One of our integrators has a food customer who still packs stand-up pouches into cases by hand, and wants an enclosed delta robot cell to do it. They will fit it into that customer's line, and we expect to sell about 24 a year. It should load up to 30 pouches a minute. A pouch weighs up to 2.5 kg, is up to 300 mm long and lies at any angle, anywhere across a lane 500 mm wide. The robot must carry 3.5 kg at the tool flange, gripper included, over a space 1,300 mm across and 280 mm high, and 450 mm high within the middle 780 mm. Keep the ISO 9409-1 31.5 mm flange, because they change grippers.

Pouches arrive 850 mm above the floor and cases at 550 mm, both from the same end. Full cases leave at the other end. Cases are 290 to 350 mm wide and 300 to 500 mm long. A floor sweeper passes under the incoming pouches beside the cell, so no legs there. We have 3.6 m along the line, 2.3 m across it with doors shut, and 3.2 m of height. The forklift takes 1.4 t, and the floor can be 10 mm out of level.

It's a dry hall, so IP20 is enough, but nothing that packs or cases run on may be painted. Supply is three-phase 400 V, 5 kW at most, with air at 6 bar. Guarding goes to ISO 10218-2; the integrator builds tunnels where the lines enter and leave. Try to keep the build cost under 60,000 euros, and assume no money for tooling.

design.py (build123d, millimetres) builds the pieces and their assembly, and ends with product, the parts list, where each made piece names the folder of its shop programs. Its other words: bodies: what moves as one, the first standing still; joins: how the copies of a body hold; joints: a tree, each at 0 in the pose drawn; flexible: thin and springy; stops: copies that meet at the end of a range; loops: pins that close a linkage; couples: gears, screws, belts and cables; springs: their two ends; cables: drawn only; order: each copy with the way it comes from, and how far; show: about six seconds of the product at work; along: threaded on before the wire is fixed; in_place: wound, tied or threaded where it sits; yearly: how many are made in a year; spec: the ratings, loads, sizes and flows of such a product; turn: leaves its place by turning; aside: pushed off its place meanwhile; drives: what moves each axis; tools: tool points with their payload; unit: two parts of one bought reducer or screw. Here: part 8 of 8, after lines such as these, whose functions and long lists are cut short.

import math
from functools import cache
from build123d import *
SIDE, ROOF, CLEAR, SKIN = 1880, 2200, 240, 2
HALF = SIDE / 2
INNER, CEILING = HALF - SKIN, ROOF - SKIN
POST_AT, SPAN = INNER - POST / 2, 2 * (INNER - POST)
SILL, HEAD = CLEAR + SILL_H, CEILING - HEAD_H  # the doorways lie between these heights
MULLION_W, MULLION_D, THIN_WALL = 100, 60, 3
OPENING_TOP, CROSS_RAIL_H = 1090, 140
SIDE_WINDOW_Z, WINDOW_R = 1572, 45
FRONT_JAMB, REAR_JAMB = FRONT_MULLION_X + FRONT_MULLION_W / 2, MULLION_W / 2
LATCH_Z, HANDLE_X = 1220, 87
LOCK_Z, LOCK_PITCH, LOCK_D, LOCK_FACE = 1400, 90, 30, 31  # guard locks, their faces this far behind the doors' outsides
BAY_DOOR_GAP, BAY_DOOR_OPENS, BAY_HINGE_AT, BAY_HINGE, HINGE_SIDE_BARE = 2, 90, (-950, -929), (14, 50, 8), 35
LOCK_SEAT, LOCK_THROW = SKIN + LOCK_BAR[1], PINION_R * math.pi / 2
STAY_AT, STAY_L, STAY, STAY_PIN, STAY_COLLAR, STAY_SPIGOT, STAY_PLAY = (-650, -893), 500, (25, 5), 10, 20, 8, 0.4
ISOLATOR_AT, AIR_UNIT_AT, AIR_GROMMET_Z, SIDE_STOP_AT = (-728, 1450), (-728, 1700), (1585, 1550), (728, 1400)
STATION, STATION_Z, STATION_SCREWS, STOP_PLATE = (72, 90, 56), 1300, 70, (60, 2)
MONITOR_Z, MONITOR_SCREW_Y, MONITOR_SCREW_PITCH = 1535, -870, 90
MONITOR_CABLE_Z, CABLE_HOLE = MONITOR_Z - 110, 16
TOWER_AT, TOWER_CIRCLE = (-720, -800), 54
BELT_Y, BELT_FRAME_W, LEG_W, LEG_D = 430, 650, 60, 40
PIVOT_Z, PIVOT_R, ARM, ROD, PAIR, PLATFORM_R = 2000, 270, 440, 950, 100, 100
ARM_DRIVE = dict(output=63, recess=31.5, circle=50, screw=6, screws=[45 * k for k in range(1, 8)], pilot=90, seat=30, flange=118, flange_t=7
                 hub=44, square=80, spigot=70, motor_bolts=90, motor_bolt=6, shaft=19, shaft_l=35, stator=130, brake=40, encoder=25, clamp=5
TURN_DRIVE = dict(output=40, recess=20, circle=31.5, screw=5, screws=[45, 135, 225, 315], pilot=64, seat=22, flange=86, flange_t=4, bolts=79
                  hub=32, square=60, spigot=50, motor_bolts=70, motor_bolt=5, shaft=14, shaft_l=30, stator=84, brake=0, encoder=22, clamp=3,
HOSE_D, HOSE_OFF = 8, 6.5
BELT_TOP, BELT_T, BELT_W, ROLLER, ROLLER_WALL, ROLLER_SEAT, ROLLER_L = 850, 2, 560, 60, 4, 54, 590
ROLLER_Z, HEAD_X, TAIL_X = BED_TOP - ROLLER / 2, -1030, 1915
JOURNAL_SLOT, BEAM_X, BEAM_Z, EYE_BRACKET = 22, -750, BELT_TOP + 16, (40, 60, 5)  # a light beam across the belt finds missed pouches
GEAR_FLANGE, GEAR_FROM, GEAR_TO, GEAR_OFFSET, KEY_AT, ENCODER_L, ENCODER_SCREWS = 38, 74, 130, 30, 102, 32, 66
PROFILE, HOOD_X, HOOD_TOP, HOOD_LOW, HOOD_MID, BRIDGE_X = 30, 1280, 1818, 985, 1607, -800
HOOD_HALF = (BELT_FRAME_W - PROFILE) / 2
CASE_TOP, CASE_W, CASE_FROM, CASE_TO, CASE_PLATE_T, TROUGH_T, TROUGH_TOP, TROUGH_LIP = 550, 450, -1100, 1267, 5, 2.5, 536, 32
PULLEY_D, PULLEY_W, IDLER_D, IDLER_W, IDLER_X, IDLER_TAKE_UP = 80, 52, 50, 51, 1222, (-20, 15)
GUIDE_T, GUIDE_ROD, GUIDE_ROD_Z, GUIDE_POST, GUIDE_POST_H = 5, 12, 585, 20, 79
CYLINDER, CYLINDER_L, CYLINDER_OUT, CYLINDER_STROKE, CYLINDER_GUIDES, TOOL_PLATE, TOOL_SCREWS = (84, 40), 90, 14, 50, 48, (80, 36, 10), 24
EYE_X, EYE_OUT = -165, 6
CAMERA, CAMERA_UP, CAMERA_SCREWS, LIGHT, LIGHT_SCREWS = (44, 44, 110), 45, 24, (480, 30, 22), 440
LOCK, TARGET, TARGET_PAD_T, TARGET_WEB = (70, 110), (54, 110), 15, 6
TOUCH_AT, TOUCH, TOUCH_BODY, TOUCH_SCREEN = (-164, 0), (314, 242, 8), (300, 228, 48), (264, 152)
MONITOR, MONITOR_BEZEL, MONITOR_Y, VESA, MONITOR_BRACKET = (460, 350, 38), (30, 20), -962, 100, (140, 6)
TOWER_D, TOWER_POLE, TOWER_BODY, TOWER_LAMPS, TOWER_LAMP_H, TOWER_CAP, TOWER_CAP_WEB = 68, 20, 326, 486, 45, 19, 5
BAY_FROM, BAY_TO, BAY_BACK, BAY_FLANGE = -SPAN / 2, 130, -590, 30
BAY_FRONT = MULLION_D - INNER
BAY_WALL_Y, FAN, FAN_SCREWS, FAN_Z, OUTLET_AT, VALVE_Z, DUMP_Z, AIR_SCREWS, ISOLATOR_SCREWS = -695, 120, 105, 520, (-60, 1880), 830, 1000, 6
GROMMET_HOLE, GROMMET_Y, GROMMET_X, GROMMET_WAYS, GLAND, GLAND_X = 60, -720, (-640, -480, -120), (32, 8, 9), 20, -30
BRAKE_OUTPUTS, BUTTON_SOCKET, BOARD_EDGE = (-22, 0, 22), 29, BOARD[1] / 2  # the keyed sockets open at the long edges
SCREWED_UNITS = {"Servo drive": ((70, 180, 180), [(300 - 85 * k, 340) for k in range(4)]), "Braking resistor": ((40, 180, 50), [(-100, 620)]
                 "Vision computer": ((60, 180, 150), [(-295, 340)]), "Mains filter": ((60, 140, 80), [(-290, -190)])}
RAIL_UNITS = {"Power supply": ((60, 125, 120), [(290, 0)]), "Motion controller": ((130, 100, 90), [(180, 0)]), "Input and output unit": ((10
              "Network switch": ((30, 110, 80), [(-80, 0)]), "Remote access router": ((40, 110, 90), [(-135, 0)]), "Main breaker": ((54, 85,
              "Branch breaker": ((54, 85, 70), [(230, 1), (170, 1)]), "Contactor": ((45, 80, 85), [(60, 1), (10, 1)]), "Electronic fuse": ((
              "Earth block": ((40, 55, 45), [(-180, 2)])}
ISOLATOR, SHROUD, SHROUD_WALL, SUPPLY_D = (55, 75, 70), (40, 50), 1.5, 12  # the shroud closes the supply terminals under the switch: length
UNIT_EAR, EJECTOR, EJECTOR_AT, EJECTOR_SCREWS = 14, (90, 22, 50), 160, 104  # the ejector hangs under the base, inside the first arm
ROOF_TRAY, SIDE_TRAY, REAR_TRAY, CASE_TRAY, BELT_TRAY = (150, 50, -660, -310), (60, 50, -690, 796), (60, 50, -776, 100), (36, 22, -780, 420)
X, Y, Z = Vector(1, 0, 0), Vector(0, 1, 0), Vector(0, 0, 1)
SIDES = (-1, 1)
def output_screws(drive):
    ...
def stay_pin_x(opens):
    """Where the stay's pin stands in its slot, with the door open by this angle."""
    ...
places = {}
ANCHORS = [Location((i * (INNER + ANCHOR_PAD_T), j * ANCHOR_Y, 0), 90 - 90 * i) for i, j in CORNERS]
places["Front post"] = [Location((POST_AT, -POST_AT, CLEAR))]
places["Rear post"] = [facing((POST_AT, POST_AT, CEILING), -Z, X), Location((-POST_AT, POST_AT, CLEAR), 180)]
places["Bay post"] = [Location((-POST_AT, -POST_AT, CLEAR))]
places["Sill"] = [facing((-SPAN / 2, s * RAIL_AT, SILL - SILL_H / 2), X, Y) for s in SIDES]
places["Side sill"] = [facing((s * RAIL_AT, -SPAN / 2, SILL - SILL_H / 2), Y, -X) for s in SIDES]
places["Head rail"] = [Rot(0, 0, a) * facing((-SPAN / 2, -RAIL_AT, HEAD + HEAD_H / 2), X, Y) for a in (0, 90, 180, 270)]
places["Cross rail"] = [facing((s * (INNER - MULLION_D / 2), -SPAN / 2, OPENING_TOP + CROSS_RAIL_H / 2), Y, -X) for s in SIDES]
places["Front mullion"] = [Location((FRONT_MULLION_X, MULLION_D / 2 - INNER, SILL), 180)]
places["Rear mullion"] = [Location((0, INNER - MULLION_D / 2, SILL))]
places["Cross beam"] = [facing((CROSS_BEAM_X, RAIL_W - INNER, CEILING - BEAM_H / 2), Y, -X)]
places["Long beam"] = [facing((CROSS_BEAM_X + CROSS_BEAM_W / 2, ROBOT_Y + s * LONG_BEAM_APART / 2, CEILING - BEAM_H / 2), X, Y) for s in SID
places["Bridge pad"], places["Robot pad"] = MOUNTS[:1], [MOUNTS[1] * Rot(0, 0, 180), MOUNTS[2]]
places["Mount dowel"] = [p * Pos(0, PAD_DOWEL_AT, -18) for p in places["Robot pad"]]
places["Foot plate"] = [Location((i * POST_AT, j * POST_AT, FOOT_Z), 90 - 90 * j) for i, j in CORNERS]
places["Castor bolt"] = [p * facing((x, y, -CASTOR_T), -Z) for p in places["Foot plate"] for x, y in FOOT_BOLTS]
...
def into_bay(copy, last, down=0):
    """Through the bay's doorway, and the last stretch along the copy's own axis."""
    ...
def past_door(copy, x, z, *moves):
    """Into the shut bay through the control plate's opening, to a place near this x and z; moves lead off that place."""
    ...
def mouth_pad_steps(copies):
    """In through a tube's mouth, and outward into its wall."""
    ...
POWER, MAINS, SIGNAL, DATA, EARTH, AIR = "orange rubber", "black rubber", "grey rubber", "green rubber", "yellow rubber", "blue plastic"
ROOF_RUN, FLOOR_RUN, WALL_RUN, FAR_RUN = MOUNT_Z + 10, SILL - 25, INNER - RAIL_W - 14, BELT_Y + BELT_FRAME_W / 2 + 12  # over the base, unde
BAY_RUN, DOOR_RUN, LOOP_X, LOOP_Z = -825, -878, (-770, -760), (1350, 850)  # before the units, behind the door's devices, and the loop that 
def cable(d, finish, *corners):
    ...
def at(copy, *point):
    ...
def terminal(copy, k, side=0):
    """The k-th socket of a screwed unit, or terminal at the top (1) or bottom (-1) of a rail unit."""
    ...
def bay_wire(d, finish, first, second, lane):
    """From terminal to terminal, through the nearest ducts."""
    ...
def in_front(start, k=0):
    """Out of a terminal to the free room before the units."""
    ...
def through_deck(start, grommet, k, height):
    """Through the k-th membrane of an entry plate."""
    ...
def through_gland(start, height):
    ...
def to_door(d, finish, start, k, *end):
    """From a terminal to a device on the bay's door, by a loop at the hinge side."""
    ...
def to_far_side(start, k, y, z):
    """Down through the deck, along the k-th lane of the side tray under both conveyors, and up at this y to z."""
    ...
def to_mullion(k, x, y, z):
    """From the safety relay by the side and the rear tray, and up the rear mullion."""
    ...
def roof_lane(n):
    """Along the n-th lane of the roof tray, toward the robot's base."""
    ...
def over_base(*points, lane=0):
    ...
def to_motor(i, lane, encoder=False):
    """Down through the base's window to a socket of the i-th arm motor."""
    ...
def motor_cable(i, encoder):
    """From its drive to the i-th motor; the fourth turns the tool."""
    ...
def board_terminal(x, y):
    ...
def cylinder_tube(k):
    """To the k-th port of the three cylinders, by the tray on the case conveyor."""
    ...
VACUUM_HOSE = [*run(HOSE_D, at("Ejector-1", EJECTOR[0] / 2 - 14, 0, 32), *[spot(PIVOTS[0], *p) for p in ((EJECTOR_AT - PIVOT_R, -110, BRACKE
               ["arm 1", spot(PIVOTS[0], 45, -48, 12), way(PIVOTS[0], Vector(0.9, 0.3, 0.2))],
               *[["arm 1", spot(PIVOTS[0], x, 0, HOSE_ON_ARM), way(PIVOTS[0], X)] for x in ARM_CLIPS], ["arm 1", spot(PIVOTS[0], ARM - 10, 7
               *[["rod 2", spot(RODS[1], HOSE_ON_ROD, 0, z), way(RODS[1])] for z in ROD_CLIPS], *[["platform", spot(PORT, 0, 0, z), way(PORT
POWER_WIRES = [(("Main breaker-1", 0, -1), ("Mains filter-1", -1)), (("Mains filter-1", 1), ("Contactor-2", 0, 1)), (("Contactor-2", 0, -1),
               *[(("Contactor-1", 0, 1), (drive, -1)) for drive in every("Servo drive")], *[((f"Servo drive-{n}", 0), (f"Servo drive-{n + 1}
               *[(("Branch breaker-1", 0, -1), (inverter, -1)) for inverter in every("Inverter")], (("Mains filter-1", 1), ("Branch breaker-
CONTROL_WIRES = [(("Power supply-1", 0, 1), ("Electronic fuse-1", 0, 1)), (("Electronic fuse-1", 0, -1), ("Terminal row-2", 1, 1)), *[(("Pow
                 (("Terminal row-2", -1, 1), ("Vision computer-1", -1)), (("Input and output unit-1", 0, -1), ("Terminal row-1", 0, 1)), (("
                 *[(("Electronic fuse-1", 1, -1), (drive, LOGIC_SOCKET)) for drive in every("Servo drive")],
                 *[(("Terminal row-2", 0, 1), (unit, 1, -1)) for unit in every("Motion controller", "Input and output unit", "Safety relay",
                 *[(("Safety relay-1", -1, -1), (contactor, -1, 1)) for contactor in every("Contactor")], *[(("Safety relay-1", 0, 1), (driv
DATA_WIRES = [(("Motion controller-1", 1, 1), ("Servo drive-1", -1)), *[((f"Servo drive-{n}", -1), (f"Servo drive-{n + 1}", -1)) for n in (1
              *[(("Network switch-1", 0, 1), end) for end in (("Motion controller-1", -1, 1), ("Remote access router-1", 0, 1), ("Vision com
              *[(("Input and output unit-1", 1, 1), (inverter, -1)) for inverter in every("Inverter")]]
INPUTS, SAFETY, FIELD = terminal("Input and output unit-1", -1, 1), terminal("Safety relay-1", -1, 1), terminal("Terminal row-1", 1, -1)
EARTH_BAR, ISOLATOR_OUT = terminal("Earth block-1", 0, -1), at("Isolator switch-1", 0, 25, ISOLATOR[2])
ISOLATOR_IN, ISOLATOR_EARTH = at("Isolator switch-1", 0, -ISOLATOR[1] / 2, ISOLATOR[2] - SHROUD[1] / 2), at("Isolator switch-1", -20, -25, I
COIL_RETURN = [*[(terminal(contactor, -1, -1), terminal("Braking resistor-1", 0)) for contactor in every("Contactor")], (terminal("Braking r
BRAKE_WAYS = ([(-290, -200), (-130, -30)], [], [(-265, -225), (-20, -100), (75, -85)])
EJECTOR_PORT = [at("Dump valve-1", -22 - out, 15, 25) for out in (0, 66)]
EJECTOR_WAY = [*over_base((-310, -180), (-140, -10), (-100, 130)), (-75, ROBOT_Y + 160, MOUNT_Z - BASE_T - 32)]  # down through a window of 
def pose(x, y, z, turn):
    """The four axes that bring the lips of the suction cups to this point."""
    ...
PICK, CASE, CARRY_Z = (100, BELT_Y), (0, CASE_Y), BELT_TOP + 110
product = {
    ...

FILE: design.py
    # Supply: 3 x 400 V, 16 A, 50 Hz with earth > gland > the shrouded terminals of the Isolator switch > Main breaker > Mains filter. Nothing on the backplate is live with the isolator off, and both terminal rows carry 24 V only.
    # Air: 6 bar > Air service unit > Dump valve > Valve island. Mains and air are locked off from outside the guards.
    # 400 V drive rail, 11 A: Mains filter > Contactor-2 and Contactor-1 in series > Servo drive-1 to 4, and > Branch breaker-1 > Inverter-1 and 2.
    # DC bus, 565 to 780 V: the four drives' links are joined, and the chopper of Servo drive-1 feeds the Braking resistor: 6 kW at 780 V, for 5.6 kW from three arms at peak torque and 80 W on average.
    # The resistor's thermal switch lies in the common return of both contactors' coils: if the chopper fails short, the 400 V drops, and the Safety relay, which watches the mirror contacts, stays off until it is reset.
    # 24 V rail, 20 A (12.5 A used): Mains filter > Branch breaker-2 > Power supply > Electronic fuse > Terminal row-2 > controller, inputs and outputs, safety relay, switch, router and vision computer, and > Terminal row-1 > the field; 0 V returns from the fuse and those rows.
    # Servo drive-1 to 4 each have a 2 A channel of the fuse for logic, encoder and brake (1.1 A); it is taken ahead of the contactors, so they and the EtherCAT chain stay alive at a stop.
    # Arm motors 1 to 3 (2.7 A, 8 A peak) and the turn motor (1.1 A, 3.3 A peak): Servo drive-1 to 4, each by an orange 4 x 1.5 mm2 cable; their encoders: the same drives, green cables.
    # Holding brakes (24 V, 0.5 A each): the safe brake output of Servo drive-1 to 3 > J1 of the Brake board > J2 to J4 > grey leads. Held down, the Release button (J5) opens all three from a fuse channel of its own, with the drives off.
    # Infeed and case belt motors (0.6 A): Inverter-1 and 2, orange cables. Belt encoder, light beam, vacuum and pressure switches, start and stop buttons and selector: Input and output unit, grey cables.
    # Valves, ejector, signal tower and power lamp: outputs of that unit, 0.5 A each. Light bars (1.5 A): a 2 A channel of the fuse, by Terminal row-1. Filter fan (0.2 A): 24 V rail. Camera and monitor: Vision computer. Touch panel: Network switch and a channel of the fuse.
    # Four emergency stops (control plate, far side, rear, inside the cell) and three guard locks: two channels each to the Safety relay, which stops the drives, takes their torque and brake outputs off, opens both contactors, and drops the Dump valve and the island's 24 V.
    # The Dump valve (two channels, 0.3 A, its position read back by the relay) vents the island, whose valves fall to their open centre: no cylinder is driven or left under pressure. After a reset it lets the air in slowly.
    # Lock magnets (24 V, 0.3 A each): the relay's lock output, by cores of the locks' cables. It frees the doors once the drives stand, after any emergency stop or the second grey button. The blue button is wired to the relay's monitored reset.
    # Vacuum: the ejector takes its air ahead of the Dump valve's seat, sucks when its own valve is dead and has a non-return valve, so a stop or a power cut keeps the load.
    # Earth: the isolator's earth terminal > Earth block > a stud each on the frame, the backplate, the bay's door and the control plate, and a screw on the robot's base; the motors through their cables.
    "cables": [
        # Supply and bay
        cable(SUPPLY_D, MAINS, *[(GLAND_X, GROMMET_Y, z) for z in (CLEAR + 40, SILL + 90)], *[(x, BAY_RUN + 20, SILL + 90) for x in (GLAND_X - 100, ISOLATOR_IN[0])],
              (ISOLATOR_IN[0], BAY_RUN + 20, ISOLATOR_IN[2] - 280), (*ISOLATOR_IN[:2], ISOLATOR_IN[2] - 140), ISOLATOR_IN),
        *[cable(d, finish, *in_front(start), (end[0] + 60, BAY_RUN, end[2]), (end[0] + 60, *end[1:]), end)
          for d, finish, start, end in ((6, MAINS, terminal("Main breaker-1", 0, 1), ISOLATOR_OUT), (4, EARTH, terminal("Earth block-1", 0, 1), ISOLATOR_EARTH))],
        *[cable(4, EARTH, *in_front(EARTH_BAR, k), *in_front(at(lug, 45, 0, 12), k)[::-1], at(lug, 17, 0, 2)) for k, lug in enumerate(every("Earth lug")[:2])],
        *[to_door(4, EARTH, EARTH_BAR, k, at(lug, 45, 0, 12), at(lug, 17, 0, 2)) for k, lug in enumerate(every("Earth lug")[2:4], 10)],
        cable(4, EARTH, *through_deck(EARTH_BAR, 2, 2, ROOF_RUN), *roof_lane(13), *over_base((-230, -230)), at("Earth lug-5", 60, 0, 8), at("Earth lug-5", 17, 0, 2)),
        *[bay_wire(d, finish, *ends, lane) for d, finish, wires in ((6, MAINS, POWER_WIRES), (3, AIR, CONTROL_WIRES), (5, DATA, DATA_WIRES)) for lane, ends in enumerate(wires)],
        cable(6, MAINS, *in_front(terminal("Servo drive-1", 1), 1), *in_front(terminal("Braking resistor-1", -1), 1)[::-1]),
        *[cable(3, AIR, *in_front(start, k), *in_front(end, k)[::-1]) for k, (start, end) in enumerate(COIL_RETURN, 2)],
        cable(3, SIGNAL, *in_front(FIELD), at("Filter fan-1", -BAY_RUN + BAY_WALL_Y, 0, -70), at("Filter fan-1", 0, 0, -70), at("Filter fan-1", 0, 0, -36)),
        # Brake board: the three drives' outputs, its own supply and the release button
        *[cable(3, SIGNAL, *in_front(start, k), *in_front(board_terminal(5 * k - 5, -BOARD_EDGE - 40), k)[::-1], board_terminal(5 * k - 5, -BOARD_EDGE))
          for k, start in enumerate([terminal("Electronic fuse-1", -1, -1), *[terminal(f"Servo drive-{n}", 1) for n in (1, 2, 3)]])],
        cable(4, SIGNAL, *in_front(at("Cell contacts-3", 9, 14, -45)), *in_front(board_terminal(BUTTON_SOCKET, -BOARD_EDGE - 40))[::-1], board_terminal(BUTTON_SOCKET, -BOARD_EDGE)),
        # Control plate, monitor, tower, guard locks and stops
        *[to_door(4, SIGNAL, SAFETY if k in (3, 6, 7) else INPUTS, k, at(block, 9, -14, -45)) for k, block in enumerate(every("Contact block"))],
        *[to_door(5, finish, start, k, at("Touch panel-1", x, -90, -TOUCH_BODY[2])) for k, finish, start, x in ((8, DATA, terminal("Network switch-1", 1, 1), 60), (9, SIGNAL, terminal("Electronic fuse-1", 1, 1), -60))],
        cable(8, MAINS, *through_gland(terminal("Vision computer-1", 1), HEAD + 70), (60, -WALL_RUN, HEAD + 70), (SPAN / 2 - 45, -WALL_RUN, HEAD + 70), (SPAN / 2 - 45, -WALL_RUN, HEAD - 60), (SPAN / 2 - 45, MONITOR_SCREW_Y, HEAD - 200),
              (SPAN / 2 - 45, MONITOR_SCREW_Y, MONITOR_CABLE_Z), (HALF + 60, MONITOR_SCREW_Y, MONITOR_CABLE_Z), (HALF + 60, MONITOR_Y, MONITOR_CABLE_Z)),
        cable(6, SIGNAL, *through_deck(INPUTS, 0, 5, ROOF_RUN), (*TOWER_AT, ROOF_RUN), (*TOWER_AT, ROOF + 40)),
        cable(6, SIGNAL, *through_deck(SAFETY, 2, 6, HEAD + 20), *[(FRONT_JAMB + 15, y, z) for y, z in ((-WALL_RUN, HEAD + 20), (-WALL_RUN, HEAD - 30), (BAY_FRONT - 16, HEAD - 90), (BAY_FRONT - 16, LOCK_Z + LOCK[1] / 2))]),
        *[cable(6, SIGNAL, *to_mullion(k, *at(f"Guard lock-{k - 4}", 0, 0, 12)[:2], LOCK_Z - LOCK[1] / 2)) for k in (6, 7)],
        cable(5, SIGNAL, *to_mullion(8, 0, INNER - MULLION_D - 25, STATION_Z), at("Stop station-1", 0, 0, 10)),
        cable(5, SIGNAL, *to_far_side(SAFETY, 9, FAR_RUN + 15, OPENING_TOP), *[at("Cell contacts-1", 9, -14, z) for z in (-150, -45)]),
        cable(4, SIGNAL, *in_front(SAFETY), *in_front(at("Cell contacts-2", 9, -14, -45))[::-1]),
        # Robot
        *[motor_cable(i, encoder) for i in range(4) for encoder in (0, 1)],
        *[cable(4, SIGNAL, board_terminal(x, BOARD_EDGE), *through_deck(board_terminal(x, BOARD_EDGE + 40), 2, 3 + i, ROOF_RUN), *roof_lane(4 + 3 * (1, 0, 2)[i]), *over_base(*BRAKE_WAYS[i]),
                *(to_motor(i, -12) if i != 1 else [(*at("Arm motor stator-2", 0, 0, ARM_DRIVE["stator"] - 28)[:2], z) for z in (ROOF_RUN, PIVOT_Z + ARM_DRIVE["square"] / 2 + 18)])) for i, x in enumerate(BRAKE_OUTPUTS)],
        cable(5, SIGNAL, *through_deck(INPUTS, 1, 7, ROOF_RUN), *roof_lane(1), *[(x + 12, y, z) for x, y, z in EJECTOR_WAY], *[at("Ejector-1", -EJECTOR[0] / 2 - out, 0, 14) for out in (35, 0)]),
        cable(HOSE_D, AIR, *EJECTOR_PORT, (*EJECTOR_PORT[1][:2], HEAD + 20), *[(x, ROOF_TRAY[2] - 4 * HOSE_D, ROOF_RUN) for x in (BAY_FROM + 100, roof_lane(0)[0][0])], roof_lane(0)[1], *EJECTOR_WAY, *[at("Ejector-1", 14 - EJECTOR[0] / 2 - out, 0, 32) for out in (50, 0)]),
        {"d": HOSE_D, "finish": MAINS, "through": VACUUM_HOSE},
        # Conveyors and hood
        cable(8, POWER, *to_far_side(terminal("Inverter-1", 0), 0, FAR_RUN + 12, ROLLER_Z + 54), (-HALF - 20, FAR_RUN + 12, ROLLER_Z + 54), *[at("Gearmotor case-1", x, -54, 96) for x in (-10, -100)]),
        cable(8, POWER, *to_far_side(terminal("Inverter-2", 0), 1, *at("Gearmotor case-2", 0, -54, 96)[1:]), at("Gearmotor case-2", -100, -54, 96)),
        cable(5, SIGNAL, *to_far_side(INPUTS, 2, FAR_RUN + 22, ROLLER_Z + 20), (HEAD_X + 72, FAR_RUN + 22, ROLLER_Z + 20), *[at("Belt encoder case-1", x, 0, ENCODER_L / 2) for x in (72, 29)]),
        cable(4, SIGNAL, *to_far_side(INPUTS, 3, FAR_RUN + 22, BEAM_Z + 30), at("Beam eye-2", 0, 0, -80), at("Beam eye-2", 0, 0, -45)),
        cable(4, SIGNAL, *[at("Beam eye-2", 0, 0, z) for z in (-45, -65)], *[(BRIDGE_X, BELT_Y + s * (HOOD_HALF + 30), HOOD_LOW + 18) for s in (1, -1)], *[at("Beam eye-1", 0, 0, z) for z in (-65, -45)]),
        cable(4, SIGNAL, *through_deck(INPUTS, 2, 0, FLOOR_RUN), (EYE_X, CLAMP_Y - 45, FLOOR_RUN), (EYE_X, CLAMP_Y - 45, GUIDE_ROD_Z), at("Photo-eye-1", 0, 0, -45)),
        *[cable(d, finish, *to_far_side(start, k, FAR_RUN, z), (x, FAR_RUN, z), (x, FAR_RUN, HOOD_LOW - 45), (x, FAR_RUN - 85, HOOD_LOW - 45), (x, FAR_RUN - 85, end[0][2]), *end)
          for d, finish, start, k, x, z, end in ((6, DATA, terminal("Vision computer-1", 0), 5, HALF + 55, ROLLER_Z - 22, [at("Camera-1", 0, 70, CAMERA[1] + out) for out in (40, 0)]),
                                                 (4, SIGNAL, FIELD, 4, HALF + 65, ROLLER_Z - 14, [at("Light bar-2", out + 12 - LIGHT_SCREWS / 2, 5, 16) for out in (-30, 0)]))],
        cable(4, SIGNAL, *[at(bar, s * (LIGHT_SCREWS / 2 - 12 + out), 5, 16) for bar, s, out in (("Light bar-2", 1, 0), ("Light bar-2", 1, 70), ("Light bar-1", -1, 70), ("Light bar-1", -1, 0))]),
        # Air
        *[cable(5, SIGNAL, *through_deck(start, 1, k, FLOOR_RUN - 10), (*rise[:2], FLOOR_RUN - 10), rise, *rest) for start, k, rise, rest in (
            (FIELD, 3, at("Valve island-1", 80, AIR_GROMMET_Z[1] - VALVE_Z, 12), [at("Air grommet-2", 0, 0, -50), at("Air grommet-2", 0, 0, 20), *[at("Air service unit-1", x, y, 18) for x, y in ((50, -130), (50, 0), (22, 0))]]),
            (SAFETY, 4, at("Dump valve-1", 90, 0, 24), [at("Dump valve-1", 22, 0, 24)]),
            (FIELD, 5, at("Valve island-1", 70, 0, 18), [at("Valve island-1", 22, 0, 18)]))],
        cable(HOSE_D, AIR, *[at("Air service unit-1", x, y, 30) for x, y in ((-22, 15), (-60, 15), (-60, ROOF - AIR_UNIT_AT[1]))]),
        cable(HOSE_D, AIR, *[at("Air service unit-1", x, y, 38) for x, y in ((22, -15), (60, -15), (60, -90))], *[at("Air grommet-1", 0, 0, z) for z in (45, -100)],
              *[at("Dump valve-1", x, y, 38) for x, y in ((60, AIR_GROMMET_Z[0] - DUMP_Z - 80), (60, 15), (22, 15))]),
        cable(HOSE_D, AIR, *[at("Dump valve-1", x, -15, 38) for x in (22, 60)], *[at("Valve island-1", x, 15, 38) for x in (60, 22)]),
        *[cylinder_tube(k) for k in range(6)],
    ],
    "order": [
        {"put": ["Front post-1"]},
        put(["Sill-1", "Head rail-1"], -Y, 200), put(["Side sill-2", "Head rail-2", "Cross rail-2"], X, 200),
        put("Bay post-1", -X, 100), put("Rear post-1", Y, 100),
        put(["Sill-2", "Head rail-3"], Y, 200), put(["Side sill-1", "Head rail-4", "Cross rail-1"], -X, 200), put("Rear post-2", -X, 200),
        put("Front mullion-1", -Y, 150), put("Rear mullion-1", Y, 150), put(["Side tray-1", "Rear tray-1"], Z, 2000), *fit(every("Stay track", "Keeper pad"), 30), *fit(every("Buffer lug"), 40, X),
        group("left bay wall", "Left bay wall-1", *fit(share(0, 2, "Vent nut") + every("Air unit nut")[2:] + every("Isolator nut"), 10), put(every("Bay rail"), -Y, 40)), group("right bay wall", "Right bay wall-1", earth_steps(0)[0]),
        {"put": every("Bay deck"), "path": [[0, 400, 0]]}, {"put": ["@left bay wall"], "path": [[0, 300, 0]]}, put("@right bay wall", X, 60),
        group("bay back", "Bay back-1", put(share(1, 2, "Vent nut"), -Y, 50)), {"put": ["@bay back"], "path": [[0, 60, 0], [0, 0, 1900]]},
        put("Cross beam-1", Z, 150), put(every("Long beam"), Z, 150), put("Roof tray-1", -X, 40), put(every("Robot pad", "Bridge pad"), -Z, 50), put(every("Foot plate", "Skirt lug"), -Z, 50), *fit(WELD_BUSHES, 25, -Z),
        group("roof skin", "Roof skin-1", put(every("Tower nut"), -Z, 10)),
        group("infeed skin", "Infeed skin-1", put(share(3, 5, "Pane stud"), X, 20)), group("outfeed skin", "Outfeed skin-1", put(share(4, 5, "Pane stud"), -X, 20), put(every("Air unit nut")[:2], X, 10)),
        put("@infeed skin", X, 50), put("@outfeed skin", -X, 50), put("Front skin-1", -Y, 60), put("Rear skin-1", Y, 50), put(every("Bay hinge pin half"), -X, 30),
        put("@roof skin", Z, 50), put(every("Elbow cover"), Z, 80), *fit(every("Anchor pad"), 50),
        put(every("Castor bolt"), -Z, 40), put(every("Levelling foot"), -Z, 120),
        *[step for i, a in enumerate(ANCHORS) for step in (
            group(f"anchor {i + 1}", f"Anchor foot-{i + 1}", put(f"Anchor upright-{i + 1}", Z, 30), put(f"Anchor gusset-{i + 1}", way(a, X), 180)),
            put(f"@anchor {i + 1}", way(a, X), 60))],
        *fit(every("Anchor washer"), 20), *fit(every("Anchor bolt"), 40),
        *fit(every("Roof grommet", "Post grommet", "Skin grommet", "Mullion grommet"), 15), *[put(grommet, -X, 15) for grommet in every("Air grommet")],
        *[{"put": [pane], "path": [[-80 * s, 0, 0], [0, 0, (SILL + OPENING_TOP) / 2 - SIDE_WINDOW_Z], [300 * s, 0, 0]]} for pane, s in zip(every("Side pane"), (1, -1))],
        *fit(every("Pane nut")[24:], 20), *fit(every("Side glazing rubber"), 20), *fit(every("Door buffer"), 60),
        group("backplate", "Backplate-1", put(every("Unit nut"), Y, 10), *earth_steps(1), put(every(*SCREWED_UNITS, "Mounting rail", "Wire duct", "Board standoff"), -Y, 20), put(every("Unit screw"), -Y, 200),
              put(every(*RAIL_UNITS), -Y, 30), put("Brake board-1", -Y, 20), put(every("Board screw"), -Y, 20)),
        put(every("Grommet"), Z, 15), put("Cable gland-1", -Z, 15), {"put": ["Cable gland-2"], "path": [[0, 0, 15], [0, 200, 0]]},
        into_bay("Gland locknut-1", 15, 100), into_bay("Gland locknut-2", 15, -100), into_bay("Earth lug-1", 60), into_bay("Earth nut-1", 60),
        put(every("Isolator handle", "Air service unit"), -X, 80), *fit(["Handle nut-2"], 25), put(every("Isolator switch", "Isolator shroud"), X, 160), put(every("Isolator screw"), X, 90),
        put(every("Filter fan", "Valve island", "Dump valve"), -X, 400), put(share(0, 2, "Vent screw") + every("Air unit screw"), -X, 400), put("Outlet filter-1", Y, 30), put(share(1, 2, "Vent screw"), Y, 30),
        put("Stop station-1", Y, 30), put(every("Station screw"), Y, 70), *fit(every("Stop plate"), 20), *fit(every("Cell stop"), 30), put(["Release bezel-1", "Release button-1"], Y, 30), *fit(every("Cell contacts"), 200, -Z),
        put("@backplate", -Y, 500), put(every("Backplate screw"), -Y, 400),
        # A slotted drift sets each diamond pin with its lands square to the line to its pilot or round dowel
        *[step for i, d in enumerate(DRIVES) for step in (
            group(f"drive {i + 1}", f"Reducer bracket-{i + 1}", put(share(i, 3, "Bracket dowel", "Bracket diamond pin"), Z, 30),
                  put(share(i, 3, "Arm reducer housing", "Arm reducer output", "Arm reducer input"), way(d), 50), put(share(i, 3, "Arm reducer screw"), way(d), 30),
                  put(share(i, 3, "Arm motor stator", "Arm motor rotor", "Arm motor brake", "Arm motor encoder"), way(d), 50), put(share(i, 3, "Arm motor screw"), way(d), 30),
                  *fit([f"Arm clamp screw-{i + 1}"], 60), *fit([f"Arm access plug-{i + 1}"], 20)),
            group(f"upper arm {i + 1}", f"Arm hub-{i + 1}", *fit([f"Hub dowel-{i + 1}"], 30, -Z), *fit([f"Arm tube-{i + 1}"], 60), *fit([f"Elbow-{i + 1}"], 60), *fit(share(i, 3, "Elbow ball"), 30)))],
        group("coupling", "Shaft coupling-1", put("Flange dowel-1", Z, 20)),
        group("turn gear", every("Turn reducer housing", "Turn reducer output", "Turn reducer input"), put("@coupling", -Z, 30), put(every("Coupling screw"), -Z, 40),
              put(["Joint yoke-1", "Joint cross-1", "Joint yoke-2"], -Z, 30), *fit(["Joint pin-1"], 60)),
        group("robot base", "Robot base-1", *[put(f"@drive {i}", -Z, 40) for i in (1, 2, 3)], put(every("Bracket screw"), Z, 50), put(every("Mount dowel"), Z, 30),
              put("Turn pedestal-1", Z, 20), put(every("Pedestal screw"), Z, 70), put("@turn gear", Z, 120), put(every("Turn reducer screw"), Z, 20),
              put(every("Turn motor stator", "Turn motor rotor", "Turn motor encoder"), Z, 50), put(every("Turn motor screw"), Z, 30), *fit(every("Turn clamp screw"), 50), *fit(every("Turn access plug"), 20),
              put("Ejector-1", -Z, 20), put(every("Ejector screw"), -Z, 60), put("Earth lug-5", Z, 20), put("Earth screw-1", Z, 20)),
        put("@robot base", -Z, 300), put(every("Mount washer"), -Z, 20), put(every("Mount bolt"), -Z, 50),
        *[step for i, d in enumerate(DRIVES) for step in (put(f"@upper arm {i + 1}", way(d, -Z), 30), put(share(i, 3, "Hub screw"), way(d, -Z), 70),
            group(f"cap {i + 1}", f"Hub cap-{i + 1}", put(f"Cap seal-{i + 1}", way(d), 15)), put(f"@cap {i + 1}", way(d, -Z), 20))],
        # The spindle's O-rings are folded into their grooves
        # The lower bearing is pressed onto the spindle first, and then into the housing by a split ring on its outer ring; the upper one goes in by both rings, with the tool flange on the anvil
        # A turn of thin tape covers the circlip's groove while it passes the O-rings
        group("spindle", "Spindle-1", put(share(0, 2, *SPINDLE_RINGS), Z, 90)),
        group("platform", "Spindle housing-1", {"put": every("Spindle seal"), "in_place": "opened"},
              put("@spindle", -Z, 100), put(share(1, 2, *SPINDLE_RINGS), Z, 40), put("Spindle circlip-1", Z, 30), put("Platform-1", -Z, 90), put(every("Housing screw"), Z, 30), *fit(every("Platform ball"), 30), *fit(every("Vacuum fitting"), 20)),
        *[step for k in range(6) for step in rod_steps(k)],
        # The inner tube drops into the outer from above; with a head's pin driven out, the shaft comes apart again
        group("inner tube", "Inner tube-1", put("Large buffer-2", Z, 60), *fit(share(1, 2, "Pad shim"), 10), *fit(share(1, 2, "Wide pad"), 10)), group("upper head", "Upper head-1", put("Large buffer-1", -Z, 10)),
        group("shaft", "Outer tube-1", *mouth_pad_steps(share(0, 2, "Pad shim", "Wide pad")), put("@inner tube", Z, 730), put("@upper head", Z, 30), put("Lower head-1", -Z, 30), *fit(every("Upper head pin", "Lower head pin"), 60),
              put(["Joint yoke-3", "Joint cross-2", "Joint yoke-4"], -Z, 30), *fit(["Joint pin-3"], 40)),
        put("@shaft", -Z, 200), *fit(["Joint pin-2"], 60), put("@platform", -Z, 60), *fit(["Joint pin-4"], 60),
        *[put(f"@rod {k + 1}", way(r, X), 25) for k, r in enumerate(RODS)], *fit(every("Rod spring"), 25, X), *fit(every("Arm hose clip", "Rod hose clip"), 40, X),
        group("stem", "Gripper stem-1", put("Flange dowel-2", Z, 20), put("Pilot seal-1", Z, 20), put(["Stem seal-1", "Flange dowel-3"], -Z, 20)), put("@stem", -Z, 20), *[{"put": [screw], "path": [[0, 0, -25], way(STEM, Vector(*out) * 2)]} for screw, out in zip(every("Stem screw"), output_screws(TURN_DRIVE))],
        group("gripper", "Gripper bar-1", *fit(every("Bar plug"), 15)), put("@gripper", -Z, 30), put(every("Bar screw"), -Z, 50), *[put([f"Cup fitting-{n}", f"Suction cup-{n}"], -Z, 20) for n in range(1, 5)],
        group("head roller", "Roller tube-1", put("Drive journal-1", Y, 40), put("Plain journal-1", -Y, 40)),
        group("tail roller", "Roller tube-2", *fit(every("Tail plug"), 40), put("Tail axle-1", Y, 650), *[put(share(i, 2, "Tail bearing inner ring", "Tail bearing outer ring"), s * Y, 50) for i, s in enumerate(SIDES)],
              *fit(every("Axle spacer"), 40), *[put(f"Take-up block-{i + 1}", s * Y, 30) for i, s in enumerate(SIDES)], put("Nip bar-1", Y, 650), *fit(every("Take-up screw"), 120)),
        # All three belts are laid round their wheels and hot-spliced there, and are renewed in the same way
        group("infeed", "Belt bed-1", put(every("Bed tie"), -Z, 40), put(every("Hood gusset"), Z, 50), put("Belt side-1", -Y, 30), put("Belt side-2", Y, 30), *fit(every("Eye bracket"), 20), put("Belt tray-1", Y, 20),
              put("@head roller", -Z, 80), put("@tail roller", X, 130), {"put": ["Infeed belt-1"], "in_place": "wound"}, *fit(every("Axle screw"), 30), *fit(every("Beam eye"), 30, -Z), *fit(every("Eye locknut")[1:], 45),
              *wall_bolt_steps(0), *drive_steps(0), put(["Belt encoder case-1", "Belt encoder hub-1"], Y, 40), put(every("Encoder screw"), Y, 40), put("Shaft end plate-1", Y, 10), put("Shaft end screw-1", Y, 25)),
        *[step for i in range(2) for step in (
            group(f"stand {i + 1}", f"Stand bar-{i + 1}", *[put(f"Stand leg-{2 * i + 1 + k}", s * Y, 30) for k, s in enumerate(SIDES)], put(share(i, 2, "Stand foot"), -Z, 20), put(share(i, 2, "Stand cleat"), Z, 20)),
            put(f"@stand {i + 1}", SIDES[i] * X, 150))],
        put(every("Stand washer"), Z, 30), put(every("Stand bolt"), Z, 40),
        *[group(f"hood side {i + 1}", f"Left hood post-{i + 1}", put([f"Hood rail-{i + 1}", f"Hood mid rail-{i + 1}", f"Light rail-{i + 1}"], way(s, X), 30), put(share(i, 2, "Hood side panel", "Hood upper panel"), way(s, X), 620),
                put(f"Right hood post-{i + 1}", way(s, X), 30), *fit(share(i, 2, "Side rail screw"), 50), put(f"Light bar-{i + 1}", way(s, Y), 20), put(share(i, 2, "Light screw"), way(s, Y), 30)) for i, s in enumerate(HOOD_SIDES[:2])],
        group("camera", "Camera rail-1", put("Camera-1", -X, 20), put(every("Camera screw"), X, 45), *fit(every("Rail dowel"), 20)),

        group("hood", "@hood side 1", put(every("Hood rail")[2:], Y, 30), put("@camera", Y, 30), put(every("Hood end panel"), Y, 620), put("@hood side 2", Y, 60), *fit(every("End rail screw"), 50),
              put("Hood top panel-1", Z, 20), put(every("Lid screw"), Z, 20)),
        group("bridge", "Bridge rail-1", put("Bridge post-1", -Y, 20), put("Bridge post-2", Y, 20), *fit(every("Bridge screw"), 50)),
        group("infeed with hood", "@infeed", put("@hood", Z, 80), put(every("Post screw")[:4], -Z, 70)),
        {"put": ["@infeed with hood"], "path": [[0, 0, 45], [0, -220, 0], [2400, 0, 0]]}, *fit(every("Cleat screw"), 20),
        {"put": ["@bridge"], "path": [[0, 0, 80], [-400, 0, 0]]}, {"put": every("Post screw")[4:], "path": [[0, 0, -90], [200, 0, 0]]},
        group("near guide", "Near guide-1", put(share(0, 2, "Guide rod"), -Y, 20), put("Photo-eye-1", -Y, 20), put("Eye locknut-1", -Y, 50)), group("far guide", "Far guide-1", put(share(1, 2, "Guide rod"), Y, 20)),
        *[group(f"idler {i + 1}", f"Case idler-{i + 1}", put(share(2 * i, 4, *IDLER_RINGS), way(idler, -Z), 20), put(f"Idler spacer-{i + 1}", way(idler), 60), put(share(2 * i + 1, 4, *IDLER_RINGS), way(idler), 20)) for i, idler in enumerate(IDLERS)],
        *[group(f"fork {i + 1}", f"Idler fork-{i + 1}", put(f"@idler {i + 1}", X, 60), put(f"Idler shim-{i + 1}", X, 45), *fit([f"Idler axle-{i + 1}"], 80)) for i in range(2)],
        group("case conveyor", "Trough-1", put(every("Guard nut"), -Z, 10), *[{"put": share(k, 2, "Trough rib"), "path": [[0, -40 * s, 0], [0, 0, 170]]} for k, s in enumerate(SIDES)],
              put(every("Near track", "Far track"), Z, 170), put("Trough bulkhead-1", Z, 170), put(every("Nip filler"), Z, 20), put("Trough end-1", X, 20), put(every("Jack plate", "Clamp plate", "Case tray"), -Y, 50), put(every("Jack block"), -Y, 50), put("Stop base-1", Z, 170),
              *[{"put": [f"@fork {n}"], "path": [[IDLER_TAKE_UP[1], 0, 0], [0, 0, 70]]} for n in (1, 2)], *fit(every("Idler screw"), 25), put(every("Idler jack screw"), X, 60),
              *wall_bolt_steps(1), put(every("Case pulley"), -X, 130), put("Case shaft-1", -Y, 620), put(every("Pulley set screw"), Z, 40),
              *drive_steps(1), put("Shaft end plate-2", -Y, 10), put("Shaft end screw-2", -Y, 25), {"put": every("Case belt"), "in_place": "wound"}, put(every("Jack nut"), -Z, 30), put(every("Jack bolt"), -Z, 70),
              put(every("Guide post"), Z, 30), put(every("Guide post screw"), -Z, 170),
              put("@near guide", Y, 120), put("@far guide", -Y, 120), put(every("Star knob"), Z, 40),
              *[put([f"Cylinder body-{n}", f"Cylinder rod-{n}"], Z, 170) for n in (1, 2, 3)], *fit(every("Stop screw", "Cylinder screw"), 20), *fit(every("Stop blade", "Clamp pad"), 70), *fit(every("Pusher screw"), 60), *fit(every("Pad foam"), 20),
              put("Pulley guard-1", -X, 220), put(every("Guard screw"), Z, 15)),
        put(every("Case plate"), Z, 20), {"put": ["@case conveyor"], "path": [[0, 0, 20], [0, -60, 0], [-2400, 0, 0]]}, put(every("Case washer"), Z, 170), put(every("Case bolt"), Z, 170),
        *[{"put": copies, "path": [way(lock, Z * 85), way(wall, Z * 150)]} for i, (lock, wall) in enumerate(zip(places["Guard lock"], DOOR_WALLS)) for copies in (share(i, 3, "Guard lock"), share(i, 3, "Lock screw"))],
        *[step for i, (name, d) in enumerate(zip(DOOR_NAMES, DOORS)) for step in (
            group(name, DOOR_PIECES[i], put(share(i, 3, "Hinge nut"), way(d, -Z), 40), put(f"Door pull-{i + 1}", way(d), 40), put(share(i, 5, "Pane stud"), way(d), 20), put(f"Target pad-{i + 1}", way(d, -Z), 40),
                  put(PANES[i], way(d, -Z), 40), put(share(i, 5, "Pane nut"), way(d, -Z), 30), put(RUBBERS[i], way(d), 20), put(f"Lock target-{i + 1}", way(d, -Z), 30), put(share(i, 3, "Target screw"), way(d, -Z), 30)),
            put(f"@{name}", way(d), 60), *[put([f"Hinge fixed leaf-{n}", f"Hinge moving leaf-{n}"], way(d), 30) for n in (2 * i + 1, 2 * i + 2)], put(share(i, 3, "Hinge post screw", "Hinge door screw"), way(d), 30))],
        group("bay door", "Bay door-1", put(every("Door stile"), Y, 40), put(every("Door rail", "Lock bar"), Y, 40), put("Stay lug-1", Y, 20), put(every("Bay hinge socket half"), -X, 20),
              put(every("Panel nut"), Y, 50), *earth_steps(2), put("Bay seal-1", Y, 40), put(["Door handle-1", "Lock spindle-1"], -Y, 90), put("Handle nut-1", Y, 70),
              put(every("Lock case", "Lock pinion", "Upper lock rod", "Lower lock rod"), Y, 70), *[put(guide, s * Z, 70) for guide, s in zip(every("Rod guide"), SIDES)], put(every("Lock bar screw"), Y, 40)),
        {"put": ["@bay door"], "turn": {"at": spot(BAY_HINGES[0]), "axis": [0, 0, -1], "angle": BAY_DOOR_OPENS}, "path": [[0, 0, BAY_HINGE[1]], [-100, -100, 0]]},
        group("stay", "Stay arm-1", put("Stay pin-1", -Z, 10)), past_door("@stay", (stay_pin_x(0) + STAY_AT[0]) / 2, SILL, Z * 20, Y * 20), past_door("Stay screw-1", STAY_AT[0], SILL, Z * 20, Y * 20),
        *[past_door(copy, HANDLE_X, LATCH_Z, Y * 20) for copy in ("Lock cam-1", "Cam screw-1")],
        *[step for k, (z, out, rod) in enumerate(((SILL, Z, "Lower lock rod-1"), (HEAD, -Z, "Upper lock rod-1"))) for step in (
            past_door(f"Lock keeper-{k + 1}", HANDLE_X, z, Y * 60) | {"aside": {rod: list(out * LOCK_THROW)}}, *[past_door(screw, HANDLE_X, z, out * 20, Y * 30) for screw in share(k, 2, "Keeper screw")])],
        group("control plate", "Control plate-1", *earth_steps(3), put(["Touch panel-1", "Touch screen-1"], -Y, 70), *fit(every("Touch clamp"), 15), *fit(every("Touch clamp screw"), 22), put("Stop guard-1", -Y, 20),
              put(every("Mode selector", "Power lamp", "Stop button"), -Y, 80), *[put(pair, -Y, 40) for pair in map(list, zip(every("Button bezel"), every("Grey button", "Green button", "Red button", "Blue button")))], put(every("Contact block"), Y, 60)),
        put("@control plate", -Y, 80), put(every("Panel screw"), -Y, 20),
        put("Monitor bracket-1", X, 30), put(every("Monitor bracket screw"), X, 30), put(["Monitor-1", "Monitor screen-1"], -Y, 30), put(every("Monitor screw"), Y, 20),
        put(every("Tower body", "Green lamp", "Amber lamp", "Red lamp", "Tower cap", "Tower tie screw"), Z, 30), put(every("Tower screw"), Z, 20),
        group("roof box", "Roof box-1", put("Roof box end-1", -X, 20), put("Roof box end-2", X, 20), put("Motor cover-1", Z, 20)), put("@roof box", Z, 100), put(every("Roof box screw"), Z, 20),
        *fit(every("Long skirt", "Short skirt"), 60), *fit(every("Skirt screw"), 25),
    ],
    "show": [
        {"move": {"case stop": CYLINDER_STROKE, "case belts": 240, "infeed": 200, **pose(*PICK, CARRY_Z, 40)}, "seconds": 0.8},
        {"move": {"case clamp": CYLINDER_STROKE, "hold-back": CYLINDER_STROKE, "infeed": 300, **pose(PICK[0] - 50, PICK[1], BELT_TOP + 30, 40)}, "seconds": 0.4},
        {"move": {"infeed": 400, **pose(PICK[0] - 100, PICK[1], CARRY_Z, 40)}, "seconds": 0.4},
        {"move": {"infeed": 570, **pose(*CASE, CARRY_Z, -60)}, "seconds": 0.7},
        {"move": {"infeed": 690, **pose(*CASE, CASE_TOP + 90, -60)}, "seconds": 0.5},
        {"move": {"infeed": 810, **pose(*CASE, CARRY_Z, -60)}, "seconds": 0.5},
        {"move": {"infeed": 980, **pose(-300, BELT_Y + 60, CARRY_Z, 150)}, "seconds": 0.7},
        {"move": {"infeed": 1080, **pose(-350, BELT_Y + 60, BELT_TOP + 30, 150)}, "seconds": 0.4},
        {"move": {"infeed": 1180, **pose(-400, BELT_Y + 60, CARRY_Z, 150)}, "seconds": 0.4},
        {"move": {"infeed": 1350, **pose(*CASE, CARRY_Z, 120)}, "seconds": 0.7},
        {"move": {"infeed": 1450, **pose(*CASE, CASE_TOP + 130, 120)}, "seconds": 0.4},
        {"move": {"infeed": 1550, **pose(*CASE, CARRY_Z, 120)}, "seconds": 0.4},
        {"move": {"infeed": 1670, "case stop": 0, "case clamp": 0, "case belts": 420, "arm 1": 0, "arm 2": 0, "arm 3": 0, "tool turn": 0}, "seconds": 0.5},
    ],

    "spec": {"grams": 1140000, "size": [None, None, ROOF + TOWER_LAMPS + 3 * TOWER_LAMP_H + TOWER_CAP], "volts": 400, "watts": 5000, "ip": 20,
             "flows": [{"of": "air", "bar": -0.8, "in": at("Cup fitting-1", 0, 0, -8), "out": at("Vacuum fitting-1", 0, 0, 2), "bore": 4}],
             "mates": [["Spindle-1", "PCD 31.5"], ["Robot base-1", "PCD 680"], ["Monitor bracket-1", "VESA 100"]]},
}
